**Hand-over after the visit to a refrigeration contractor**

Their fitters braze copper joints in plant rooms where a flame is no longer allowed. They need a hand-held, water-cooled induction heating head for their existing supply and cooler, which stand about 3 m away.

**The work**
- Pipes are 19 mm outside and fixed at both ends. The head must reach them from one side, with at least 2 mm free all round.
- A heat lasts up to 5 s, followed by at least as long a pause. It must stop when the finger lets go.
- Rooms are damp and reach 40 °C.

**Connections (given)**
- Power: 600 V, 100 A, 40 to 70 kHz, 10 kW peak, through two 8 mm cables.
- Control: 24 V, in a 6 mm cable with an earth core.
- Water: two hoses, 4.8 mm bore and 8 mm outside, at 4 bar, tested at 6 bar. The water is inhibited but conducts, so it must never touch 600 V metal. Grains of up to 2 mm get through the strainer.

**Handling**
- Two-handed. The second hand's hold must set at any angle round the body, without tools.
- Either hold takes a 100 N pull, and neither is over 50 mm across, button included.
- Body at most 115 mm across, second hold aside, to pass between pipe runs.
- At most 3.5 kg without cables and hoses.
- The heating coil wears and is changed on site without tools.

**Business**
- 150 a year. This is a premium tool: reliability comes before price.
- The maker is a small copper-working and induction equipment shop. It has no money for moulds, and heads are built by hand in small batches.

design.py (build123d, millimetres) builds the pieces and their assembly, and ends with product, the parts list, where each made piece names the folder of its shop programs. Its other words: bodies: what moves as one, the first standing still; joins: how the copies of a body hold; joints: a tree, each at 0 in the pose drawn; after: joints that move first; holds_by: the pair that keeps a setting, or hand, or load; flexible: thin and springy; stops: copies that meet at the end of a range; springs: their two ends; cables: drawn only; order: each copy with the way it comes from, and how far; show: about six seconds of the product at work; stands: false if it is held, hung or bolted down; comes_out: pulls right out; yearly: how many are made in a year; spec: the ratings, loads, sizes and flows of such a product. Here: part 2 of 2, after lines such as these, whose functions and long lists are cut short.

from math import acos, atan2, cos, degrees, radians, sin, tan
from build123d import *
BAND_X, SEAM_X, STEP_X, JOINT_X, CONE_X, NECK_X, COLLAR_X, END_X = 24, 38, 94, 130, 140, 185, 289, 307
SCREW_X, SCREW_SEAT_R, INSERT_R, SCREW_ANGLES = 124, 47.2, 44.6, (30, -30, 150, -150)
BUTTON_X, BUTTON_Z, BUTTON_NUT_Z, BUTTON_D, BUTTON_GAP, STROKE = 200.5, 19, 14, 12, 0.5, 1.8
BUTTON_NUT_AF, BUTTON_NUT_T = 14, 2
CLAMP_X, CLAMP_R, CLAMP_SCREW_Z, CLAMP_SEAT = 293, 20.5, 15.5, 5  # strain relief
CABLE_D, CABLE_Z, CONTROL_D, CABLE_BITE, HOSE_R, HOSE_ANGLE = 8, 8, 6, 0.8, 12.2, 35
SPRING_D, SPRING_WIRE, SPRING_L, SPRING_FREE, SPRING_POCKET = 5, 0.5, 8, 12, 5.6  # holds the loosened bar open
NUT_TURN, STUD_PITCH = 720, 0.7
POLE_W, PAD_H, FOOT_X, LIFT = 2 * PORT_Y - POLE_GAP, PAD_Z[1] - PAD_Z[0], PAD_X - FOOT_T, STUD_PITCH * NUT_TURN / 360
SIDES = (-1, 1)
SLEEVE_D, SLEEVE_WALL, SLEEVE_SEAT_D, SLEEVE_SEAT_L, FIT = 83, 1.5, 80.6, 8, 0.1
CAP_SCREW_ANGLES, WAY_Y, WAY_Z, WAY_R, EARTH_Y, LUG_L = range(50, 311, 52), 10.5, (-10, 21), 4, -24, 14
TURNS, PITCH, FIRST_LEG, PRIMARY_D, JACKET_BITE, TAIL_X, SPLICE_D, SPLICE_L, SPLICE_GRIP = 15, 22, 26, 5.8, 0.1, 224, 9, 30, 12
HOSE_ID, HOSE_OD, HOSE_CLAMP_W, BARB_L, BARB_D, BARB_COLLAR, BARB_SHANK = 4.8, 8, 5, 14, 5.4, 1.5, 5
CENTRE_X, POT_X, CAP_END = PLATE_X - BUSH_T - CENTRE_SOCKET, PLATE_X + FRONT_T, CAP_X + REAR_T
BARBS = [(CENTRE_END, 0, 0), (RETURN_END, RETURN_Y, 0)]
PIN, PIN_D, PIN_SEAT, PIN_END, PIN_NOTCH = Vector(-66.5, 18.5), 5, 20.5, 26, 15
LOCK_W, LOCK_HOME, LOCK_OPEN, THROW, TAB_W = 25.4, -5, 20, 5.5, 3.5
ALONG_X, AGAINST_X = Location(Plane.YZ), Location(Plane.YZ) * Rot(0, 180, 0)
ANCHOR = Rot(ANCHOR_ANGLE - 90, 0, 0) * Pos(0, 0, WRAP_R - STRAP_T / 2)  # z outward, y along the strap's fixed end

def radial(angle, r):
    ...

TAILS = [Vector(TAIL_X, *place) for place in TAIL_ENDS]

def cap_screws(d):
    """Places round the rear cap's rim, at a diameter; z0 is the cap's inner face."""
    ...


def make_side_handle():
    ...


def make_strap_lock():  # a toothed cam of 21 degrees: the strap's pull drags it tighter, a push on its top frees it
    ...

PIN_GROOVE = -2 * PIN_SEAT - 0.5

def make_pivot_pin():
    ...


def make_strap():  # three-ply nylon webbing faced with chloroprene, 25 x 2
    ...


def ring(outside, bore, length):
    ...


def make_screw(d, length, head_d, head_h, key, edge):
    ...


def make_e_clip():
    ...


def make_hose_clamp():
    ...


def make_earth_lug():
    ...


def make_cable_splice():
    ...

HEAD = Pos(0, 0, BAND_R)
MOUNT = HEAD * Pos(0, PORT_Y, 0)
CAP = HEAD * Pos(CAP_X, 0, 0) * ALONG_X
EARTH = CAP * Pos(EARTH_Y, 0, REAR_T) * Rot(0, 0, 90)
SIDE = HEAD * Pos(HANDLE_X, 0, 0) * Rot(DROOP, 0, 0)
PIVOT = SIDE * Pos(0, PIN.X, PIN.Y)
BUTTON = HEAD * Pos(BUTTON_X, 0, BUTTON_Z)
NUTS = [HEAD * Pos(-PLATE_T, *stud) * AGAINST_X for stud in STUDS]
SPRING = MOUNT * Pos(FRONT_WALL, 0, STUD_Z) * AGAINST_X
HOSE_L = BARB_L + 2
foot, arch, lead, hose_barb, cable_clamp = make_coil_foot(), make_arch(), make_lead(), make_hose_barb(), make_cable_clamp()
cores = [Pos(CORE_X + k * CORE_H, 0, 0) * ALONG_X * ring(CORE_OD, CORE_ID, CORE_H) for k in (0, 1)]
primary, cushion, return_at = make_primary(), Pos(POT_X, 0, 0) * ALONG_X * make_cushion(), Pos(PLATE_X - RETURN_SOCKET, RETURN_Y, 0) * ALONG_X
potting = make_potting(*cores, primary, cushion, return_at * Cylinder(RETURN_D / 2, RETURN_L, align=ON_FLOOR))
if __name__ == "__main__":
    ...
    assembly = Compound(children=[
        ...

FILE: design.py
        *[CAP * p * make_screw(3, 8, 5.7, 1.65, 2, 1.4) for p in cap_screws(SLEEVE_D)],  # Cap screw
        EARTH * make_earth_lug(),  # Earth lug-1
        EARTH * Pos(0, 0, 0.8) * make_screw(4, 6, 7, 4, 3, 0.4),  # Earth screw-1
        HEAD * cushion,  # Cushion-1
        *[HEAD * core for core in cores],  # Core
        HEAD * primary,  # Primary-1
        HEAD * potting,  # Potting-1

        *[HEAD * Pos(tail) * ALONG_X * Pos(0, 0, -SPLICE_GRIP) * make_cable_splice() for tail in TAILS],  # Cable splice
        *[HEAD * Pos(p) * ALONG_X * hose_barb for p in BARBS],  # Hose barb
        *[HEAD * Pos(p) * ALONG_X * Pos(0, 0, BARB_COLLAR) * ring(HOSE_OD, HOSE_ID, HOSE_L) for p in BARBS],  # Water hose
        *[HEAD * Pos(p) * ALONG_X * Pos(0, 0, BARB_COLLAR + 3) * Rot(0, 0, 180) * make_hose_clamp() for p in BARBS],  # Hose clamp
        SIDE * make_side_handle(),  # Side handle-1
        SIDE * make_strap(),  # Strap-1
        SIDE * make_strap_lock(),  # Strap lock-1
        PIVOT * Pos(PIN_SEAT, 0, 0) * ALONG_X * make_pivot_pin(),  # Pivot pin-1
        PIVOT * Pos(PIN_SEAT + PIN_GROOVE - 0.75, 0, 0) * ALONG_X * make_e_clip(),  # E-clip-1
    ])


def at(place):
    return list(place.position)


def made(name, material, finish):
    return {name: {"folder": name.lower().replace(" ", "_"), "material": material, "finish": finish}}


def put(*copies, way=None, travel=30, **how):
    return {"put": list(copies), **({"from": list(way), "travel": travel} if way else {}), **how}


def way_of(place):
    return tuple(Plane(place).z_dir)


def cable(d, *points, leaves=(1, 0, 0)):
    return {"d": d, "finish": "black rubber", "through": [["head", at(HEAD * Pos(*p)), list(BACK if k else leaves)] for k, p in enumerate(points)]}


def way_out(y, z):
    return (CLAMP_X - 6, y, z), (END_X + 8, y, z)


BACK, FORE, UP, DOWN, LEFT, RIGHT = (1, 0, 0), (-1, 0, 0), (0, 0, 1), (0, 0, -1), (0, -1, 0), (0, 1, 0)
HOUSING, COIL, LAMINATE = "#4d423f plastic", "#6b706a paint", "#c9c58c plastic"
CROSS_TUBES, BLOCKS = ("Left cross tube-1", "Right cross tube-1"), ("Left output block-1", "Right output block-1")
WORK_COIL = [*CROSS_TUBES, "Bridge-1", "Foot insulator-1", "Cable tie-1", *[f"Cross cap-{k}" for k in (1, 2, 3, 4)], *[f"{name}-{k}" for name in ("Coil foot", "Lead", "Arch", "Arch cap", "Bridge cap") for k in (1, 2)]]
HANDLE = ["Side handle-1", "Strap-1", "Pivot pin-1", "E-clip-1", "M4 screw-5", "M4 screw-6", "M4 insert-5", "M4 insert-6", "Washer-1", "Washer-2"]
HOSE_Y, HOSE_Z, SPLICE_END = HOSE_R * cos(radians(HOSE_ANGLE)), HOSE_R * sin(radians(HOSE_ANGLE)), Vector(SPLICE_L - SPLICE_GRIP, 0, 0)
HOSE_ENDS, CONTROL_START = [(x + BARB_COLLAR + HOSE_L, y, z) for x, y, z in BARBS], (BUTTON_X + 35, 0, 0)
WATER_IN, WATER_OUT = [at(HEAD * Pos(x - 2 * BARB_SHANK, y, z)) for x, y, z in BARBS]
OPEN = {"left nut": NUT_TURN, "right nut": NUT_TURN}

product = {
    "name": "Hand-held induction heating head",
    "yearly": 150,
    "stands": False,
    "pieces": {
        **made("Nose", "ASA", HOUSING), **made("Barrel", "ASA", HOUSING), **made("Grip", "ASA", HOUSING), **made("Cable clamp", "PA12", HOUSING),
        **made("Pole separator", "PTFE", "white plastic"), **made("Cushion", "silicone", "grey rubber"), **made("Pole bush", "phenolic laminate", LAMINATE),
        **made("Bar spring", "stainless steel 304", "stainless steel"),
        **made("Coil seat", "phenolic laminate", LAMINATE), **made("Clamp bar", "phenolic laminate", LAMINATE), **made("Foot insulator", "phenolic laminate", "#e8cfae plastic"),
        **made("Coil foot", "copper", "copper"), **made("Lead", "copper", COIL), **made("Arch", "copper", COIL), **made("Bridge", "copper", COIL),
        **made("Left cross tube", "copper", COIL), **made("Right cross tube", "copper", COIL),
        **made("Arch cap", "copper", COIL), **made("Bridge cap", "copper", COIL), **made("Cross cap", "copper", COIL),
        **made("Left output block", "copper", "copper"), **made("Right output block", "copper", "copper"), **made("Front plate", "copper", "copper"), **made("Sleeve", "copper", "copper"),
        **made("Rear cap", "copper", "copper"), **made("Centre tube", "copper", "copper"), **made("Return tube", "copper", "copper"),
        **made("Gallery plug", "brass CW617N", "brass"), **made("Hose barb", "brass CW617N", "brass"),
        **made("Side handle", "PA12", "#f52a18 plastic"), **made("Strap lock", "PA12", "black plastic"),
        **made("Strap", "fabric", "#45423f rubber"),
        **made("Pivot pin", "stainless steel 303", "stainless steel"),
        "Core": {"bought": "nanocrystalline ring core 60 x 40 x 25, epoxy coated", "finish": "blue paint", "material": "iron", "grams": 230},  # iron-based tape
        "Primary": {"bought": "litz cable 1260 x 0.1 (10 mm2), silicone insulated, 1.5 kV, 180 C, 2.8 m", "finish": "#c0581e rubber", "material": "silicone", "grams": 280},
        "Potting": {"bought": "potting resin, flexible epoxy, 1.2 W/mK, 155 C", "finish": "black plastic", "material": "epoxy resin", "grams": 370},
        "Cable splice": {"bought": "crimp butt splice 10 to 16 mm2 in an adhesive-lined shrink sleeve, 1 kV", "finish": "black plastic", "material": "copper", "grams": 7},
        "Water hose": {"bought": "EPDM water hose 4.8 x 8, 10 bar", "finish": "black rubber", "material": "rubber EPDM", "flexible": True},
        "Hose clamp": {"bought": "one-ear hose clamp 8.7, stainless", "finish": "stainless steel", "material": "stainless steel 304", "flexible": True},
        "Earth lug": {"bought": "crimp ring terminal M4, 4 mm2, toothed", "finish": "tin", "material": "copper"},
        "Button body": {"bought": "sealed momentary push button 12 mm, 24 V 0.1 A", "finish": "black plastic", "material": "PA6", "grams": 4,
                        "threads": [{"male": True, "d": BUTTON_D, "pitch": 0.75, "from": [0, 0, 0], "to": [0, 0, -11]}]},
        "Button cap": {"bought": "sealed momentary push button 12 mm, 24 V 0.1 A", "finish": "#e8353a plastic", "material": "PA6", "grams": 1},
        "Button nut": {"bought": "panel nut M12 x 0.75", "finish": "nickel", "material": "brass", "threads": [{"male": False, "d": BUTTON_D, "pitch": 0.75, "from": [0, 0, 0], "to": [0, 0, BUTTON_NUT_T]}]},
        "Cable tie": {"bought": "nylon cable tie 2.5 x 100, trimmed", "finish": "white plastic", "material": "PA6", "flexible": True},
        "O-ring": {"bought": "ORING 4x1.5", "material": "rubber EPDM"},
        "Stud": {"bought": "ROD M4x30", "finish": "brass", "material": "brass"},
        "Wing nut": {"bought": "DIN315 M4", "finish": "brass", "material": "brass"},
        "M4 screw": {"bought": "ISO7380 M4x8", "finish": "blackened steel"},
        "Seat screw": {"bought": "ISO4762 M3x16", "finish": "blackened steel", "material": "stainless steel 316"},  # non-magnetic, so the field does not heat it
        "Earth screw": {"bought": "ISO4762 M4x6", "finish": "stainless steel", "material": "stainless steel 316"},
        "Cap screw": {"bought": "ISO7380 M3x8", "finish": "stainless steel", "material": "stainless steel 316"},
        "Centre nut": {"bought": "ISO4035 M12x1.5", "finish": "brass", "material": "brass"},
        "Dowel": {"bought": "ISO2338 4x8", "finish": "stainless steel", "material": "stainless steel 316"},
        "Clamp screw": {"bought": "ISO4762 M3x10", "finish": "blackened steel"},
        "Collar screw": {"bought": "ISO7380 M3x6", "finish": "blackened steel"},
        "M4 insert": {"bought": "INSERT M4x6"},
        "M3 insert": {"bought": "INSERT M3x5"},
        "Washer": {"bought": "ISO7089 M4"},
        "E-clip": {"bought": "DIN6799 4", "finish": "stainless steel"},
    },
    "bodies": {"head": ["Barrel-1"], "button": ["Button cap-1"], "handle": HANDLE, "lock": ["Strap lock-1"], "left nut": ["Wing nut-1"], "right nut": ["Wing nut-2"],
               "bar": ["Clamp bar-1"], "coil": WORK_COIL},
    "joins": [
        # "solder" is a silver braze by torch; a jig holds the coil's tubes in line and its feet in one plane. Studs and screws get thread-locker.
        # The foot insulator is bonded with an elastic glue, so that each foot settles on its own pad.
        *[join for k in (1, 2) for join in (
            [f"Lead-{k}", f"Coil foot-{k}", "solder"], [f"Lead-{k}", CROSS_TUBES[k - 1], "solder"], [f"Arch-{k}", CROSS_TUBES[k - 1], "solder"],
            [f"Arch-{k}", "Bridge-1", "solder"], [f"Arch cap-{k}", f"Arch-{k}", "solder"], [f"Bridge cap-{k}", "Bridge-1", "solder"],
            [f"Cross cap-{2 * k - 1}", CROSS_TUBES[k - 1], "solder"], [f"Cross cap-{2 * k}", CROSS_TUBES[k - 1], "solder"],
            ["Foot insulator-1", f"Coil foot-{k}", "glue"], [f"Stud-{k}", BLOCKS[1], "glue"],
            [f"Hose barb-{k}", ("Centre tube-1", "Return tube-1")[k - 1], "solder"], [f"Water hose-{k}", f"Hose barb-{k}", "clamp"],
            [f"Hose clamp-{k}", f"Water hose-{k}", "crimp"], [f"Cable splice-{k}", "Primary-1", "crimp"])],
        *[[name, BLOCKS[1], "solder"] for name in ("Gallery plug-1", "Dowel-1", "Front plate-1", "Return tube-1")],
        *[[name, "Front plate-1", "solder"] for name in ("Sleeve-1", "Return tube-1")], ["Centre tube-1", BLOCKS[0], "solder"],
        # The inserts are knurled and set with heat
        *[[f"M4 insert-{k}", "Grip-1" if k < 5 else "Side handle-1", "press"] for k in range(1, 7)],
        *[[f"M3 insert-{k}", f"Cable clamp-{(k + 1) // 2}" if k < 5 else "Nose-1", "press"] for k in range(1, 6)],
        *[["Potting-1", name, "glue"] for name in ("Sleeve-1", "Core-1", "Core-2")],
        ["Cable tie-1", "Lead-1", "tie"], ["Barrel-1", "Nose-1", "glue"],
    ],

    "joints": [
        {"name": "press", "type": "slide", "on": "head", "moves": "button", "at": at(BUTTON), "axis": DOWN, "range": [0, STROKE]},
        # Two turns free the coil; with the coil out the wing nuts come right off
        *[{"name": name, "type": "screw", "on": "head", "moves": name, "at": at(p), "axis": FORE, "pitch": STUD_PITCH, "range": [0, NUT_TURN]} for name, p in zip(OPEN, NUTS)],
        # The bar follows the nuts; the coil is drawn out of the window with it, clear of the O-rings, and only then slides sideways
        {"name": "lift", "type": "slide", "on": "head", "moves": "bar", "at": at(SPRING), "axis": FORE, "range": [0, LIFT], "after": OPEN, "holds_by": ["Wing nut-1", "Clamp bar-1"]},
        {"name": "change", "type": "slide", "on": "bar", "moves": "coil", "at": at(MOUNT), "axis": RIGHT, "range": [0, 40], "comes_out": True,
         "after": {**OPEN, "lift": LIFT}, "holds_by": ["Clamp bar-1", "Coil foot-1"]},
        # With the strap slack the handle also slides along the barrel and comes off
        {"name": "swivel", "type": "hinge", "on": "head", "moves": "handle", "at": at(SIDE), "axis": BACK, "after": {"release": LOCK_OPEN}, "holds_by": ["Strap-1", "Barrel-1"]},
        {"name": "release", "type": "hinge", "on": "handle", "moves": "lock", "at": at(PIVOT), "axis": FORE, "range": [LOCK_HOME, LOCK_OPEN], "holds_by": ["Strap lock-1", "Strap-1"]},
    ],
    "stops": [{"joint": "release", "at": end, "between": ["Strap lock-1", "Side handle-1"]} for end in (LOCK_HOME, LOCK_OPEN)]
    + [{"joint": "change", "at": 0, "between": ["Coil foot-1", "Coil seat-1"]}],
    "springs": [{"copy": "Bar spring-1", "from": ["head", at(SPRING)], "to": ["bar", at(SPRING * Pos(0, 0, SPRING_L))]}],
    "cables": [  # two power cables, two hoses, and a control cable with an earth core; cut short behind the grip, where they run on to the supply
        cable(CABLE_D, TAILS[0] + SPLICE_END, *way_out(0, CABLE_Z)),
        cable(CABLE_D, TAILS[1] + SPLICE_END, *way_out(0, -CABLE_Z)),
        cable(HOSE_OD, HOSE_ENDS[0], (BUTTON_X, -10, -1), *way_out(-HOSE_Y, HOSE_Z)),
        cable(HOSE_OD, HOSE_ENDS[1], (NECK_X, HOSE_Y, -HOSE_Z), *way_out(HOSE_Y, -HOSE_Z)),
        *[cable(1.5, (BUTTON_X + 1, s * 2.5, BUTTON_Z - 13), CONTROL_START) for s in SIDES],
        cable(3, (CAP_END + 2.5, EARTH_Y, LUG_L), (CONE_X, EARTH_Y + 6, LUG_L + 6), (BUTTON_X, -9, 7), CONTROL_START, *way_out(0, 0), leaves=UP),
        cable(CONTROL_D, CONTROL_START, *way_out(0, 0)),
    ],
    "order": [
        {"group": "stem", "steps": [put(BLOCKS[0]), put("Centre tube-1", way=BACK), put("Hose barb-1", way=BACK), put("Pole bush-1", way=BACK, travel=130)]},
        {"group": "winding", "steps": [put("Core-1"), put("Core-2", way=BACK), put("Primary-1", in_place="wound")]},
        {"group": "transformer", "steps": [
            put(BLOCKS[1]), put("Gallery plug-1", way=RIGHT), put("Dowel-1", way=BACK), put("Front plate-1", way=BACK), put("Return tube-1", way=BACK), put("Hose barb-2", way=BACK),
            put("Sleeve-1", way=BACK, travel=120), put("@stem", way=FORE, travel=150), put("Pole separator-1", way=FORE), put("Cushion-1", way=BACK, travel=120), put("@winding", way=BACK, travel=120),
            put("Rear cap-1", way=BACK, travel=36), put("Centre nut-1", way=BACK),  # the pads stand on a surface plate while the cap's screws are tightened
            *[put(f"Cap screw-{k}", way=way_of(CAP * p)) for k, p in enumerate(cap_screws(SLEEVE_D), 1)],
            put("Earth lug-1", way=BACK), put("Earth screw-1", way=BACK), put("Potting-1", in_place="poured"),
            put("Water hose-1", "Water hose-2", way=BACK), put("Hose clamp-1", "Hose clamp-2", way=BACK, travel=20),
            put("Cable splice-1", "Cable splice-2", way=BACK)]},  # hoses and cables have been led through the grip first
        {"group": "grip", "steps": [
            put("Grip-1"), *[put(f"M4 insert-{k}", way=way_of(radial(a, 0))) for k, a in enumerate(SCREW_ANGLES, 1)],
            put("Button nut-1", path=[[0, 0, -5], [-100, 0, 0]]), put("Button body-1", "Button cap-1", way=UP)]},
        {"group": "near half", "steps": [put("Cable clamp-2"), put("M3 insert-3", way=LEFT), put("M3 insert-4", way=RIGHT)]},
        {"group": "clamp", "steps": [
            put("Cable clamp-1"), put("M3 insert-1", way=RIGHT), put("M3 insert-2", way=LEFT), put("@near half", way=LEFT), put("Clamp screw-1", way=RIGHT), put("Clamp screw-2", way=LEFT)]},
        {"group": "coil", "steps": [
            put("Bridge-1"), put("Bridge cap-1", way=LEFT), put("Bridge cap-2", way=RIGHT), put("Arch-1", "Arch-2", way=BACK, travel=60), put("Arch cap-1", "Arch cap-2", way=DOWN),
            {"group": "left tube", "steps": [put(CROSS_TUBES[0]), put("Cross cap-1", way=LEFT), put("Cross cap-2", way=RIGHT)]},
            {"group": "right tube", "steps": [put(CROSS_TUBES[1]), put("Cross cap-3", way=LEFT), put("Cross cap-4", way=RIGHT)]},
            put("@left tube", way=DOWN), put("@right tube", way=DOWN), put("Lead-1", "Lead-2", way=BACK), put("Coil foot-1", "Coil foot-2", way=BACK),
            put("Foot insulator-1", way=BACK), put("Cable tie-1", in_place="tied")]},
        {"group": "side handle", "steps": [put("Side handle-1"), put("M4 insert-5", "M4 insert-6", way=way_of(SIDE * ANCHOR), travel=50)]},
        put("Nose-1"), put("M3 insert-5", way=FORE), put("Barrel-1", way=BACK), put("@transformer", way=BACK, travel=140),
        put("Coil seat-1", way=FORE), put("Seat screw-1", "Seat screw-2", "Seat screw-3", way=FORE), put("Stud-1", "Stud-2", way=FORE), put("@grip", way=BACK, travel=90),
        *[put(f"M4 screw-{k}", way=way_of(radial(a, 0))) for k, a in enumerate(SCREW_ANGLES, 1)],
        put("@clamp", way=BACK), put("Collar screw-1", way=RIGHT), put("Collar screw-2", way=LEFT),
        put("@side handle", way=LEFT, travel=60), put("Strap-1", in_place="wound"),
        put("Washer-1", "Washer-2", way=way_of(SIDE * ANCHOR), travel=50), put("M4 screw-5", "M4 screw-6", way=way_of(SIDE * ANCHOR), travel=50),
        put("Strap lock-1", way=UP, travel=50), put("Pivot pin-1", way=BACK, travel=60), put("E-clip-1", way=way_of(SIDE * Rot(180, 0, 0)), travel=3),
        put("O-ring-1", "O-ring-2", way=FORE), put("Bar spring-1", way=FORE), put("Clamp bar-1", way=FORE), put("Wing nut-1", "Wing nut-2", way=FORE),
        put("@coil", path=[[-LIFT, 0, 0], [0, 70, 0]], aside={name: [-LIFT, 0, 0] for name in ("Clamp bar-1", "Wing nut-1", "Wing nut-2")}),  # the nuts stand two turns open
    ],
    "spec": {
        "volts": 600, "watts": 10000, "grams": 2900,  # isolated high frequency, from a supply with its own fuses and flow switch; inhibited cooling water, which touches only earthed and 40 V metal
        "loads": [{"in": "Bridge-1", "bar": 6}],
        "flows": [{"of": "water", "bar": 6, "in": WATER_IN, "out": WATER_OUT, "bore": 2.5}],
    },
    "show": [
        {"move": {"release": LOCK_OPEN, **OPEN, "lift": LIFT}, "seconds": 1.2}, {"move": {"swivel": 70, "change": 35}, "seconds": 1.1},
        {"move": {"swivel": 0, "change": 0}, "seconds": 1.1}, {"move": {"release": 0, "left nut": 0, "right nut": 0, "lift": 0}, "seconds": 1.2},
        {"move": {"press": STROKE}, "seconds": 0.4}, {"move": {"press": STROKE}, "seconds": 0.8}, {"move": {"press": 0}, "seconds": 0.3},
    ],
}
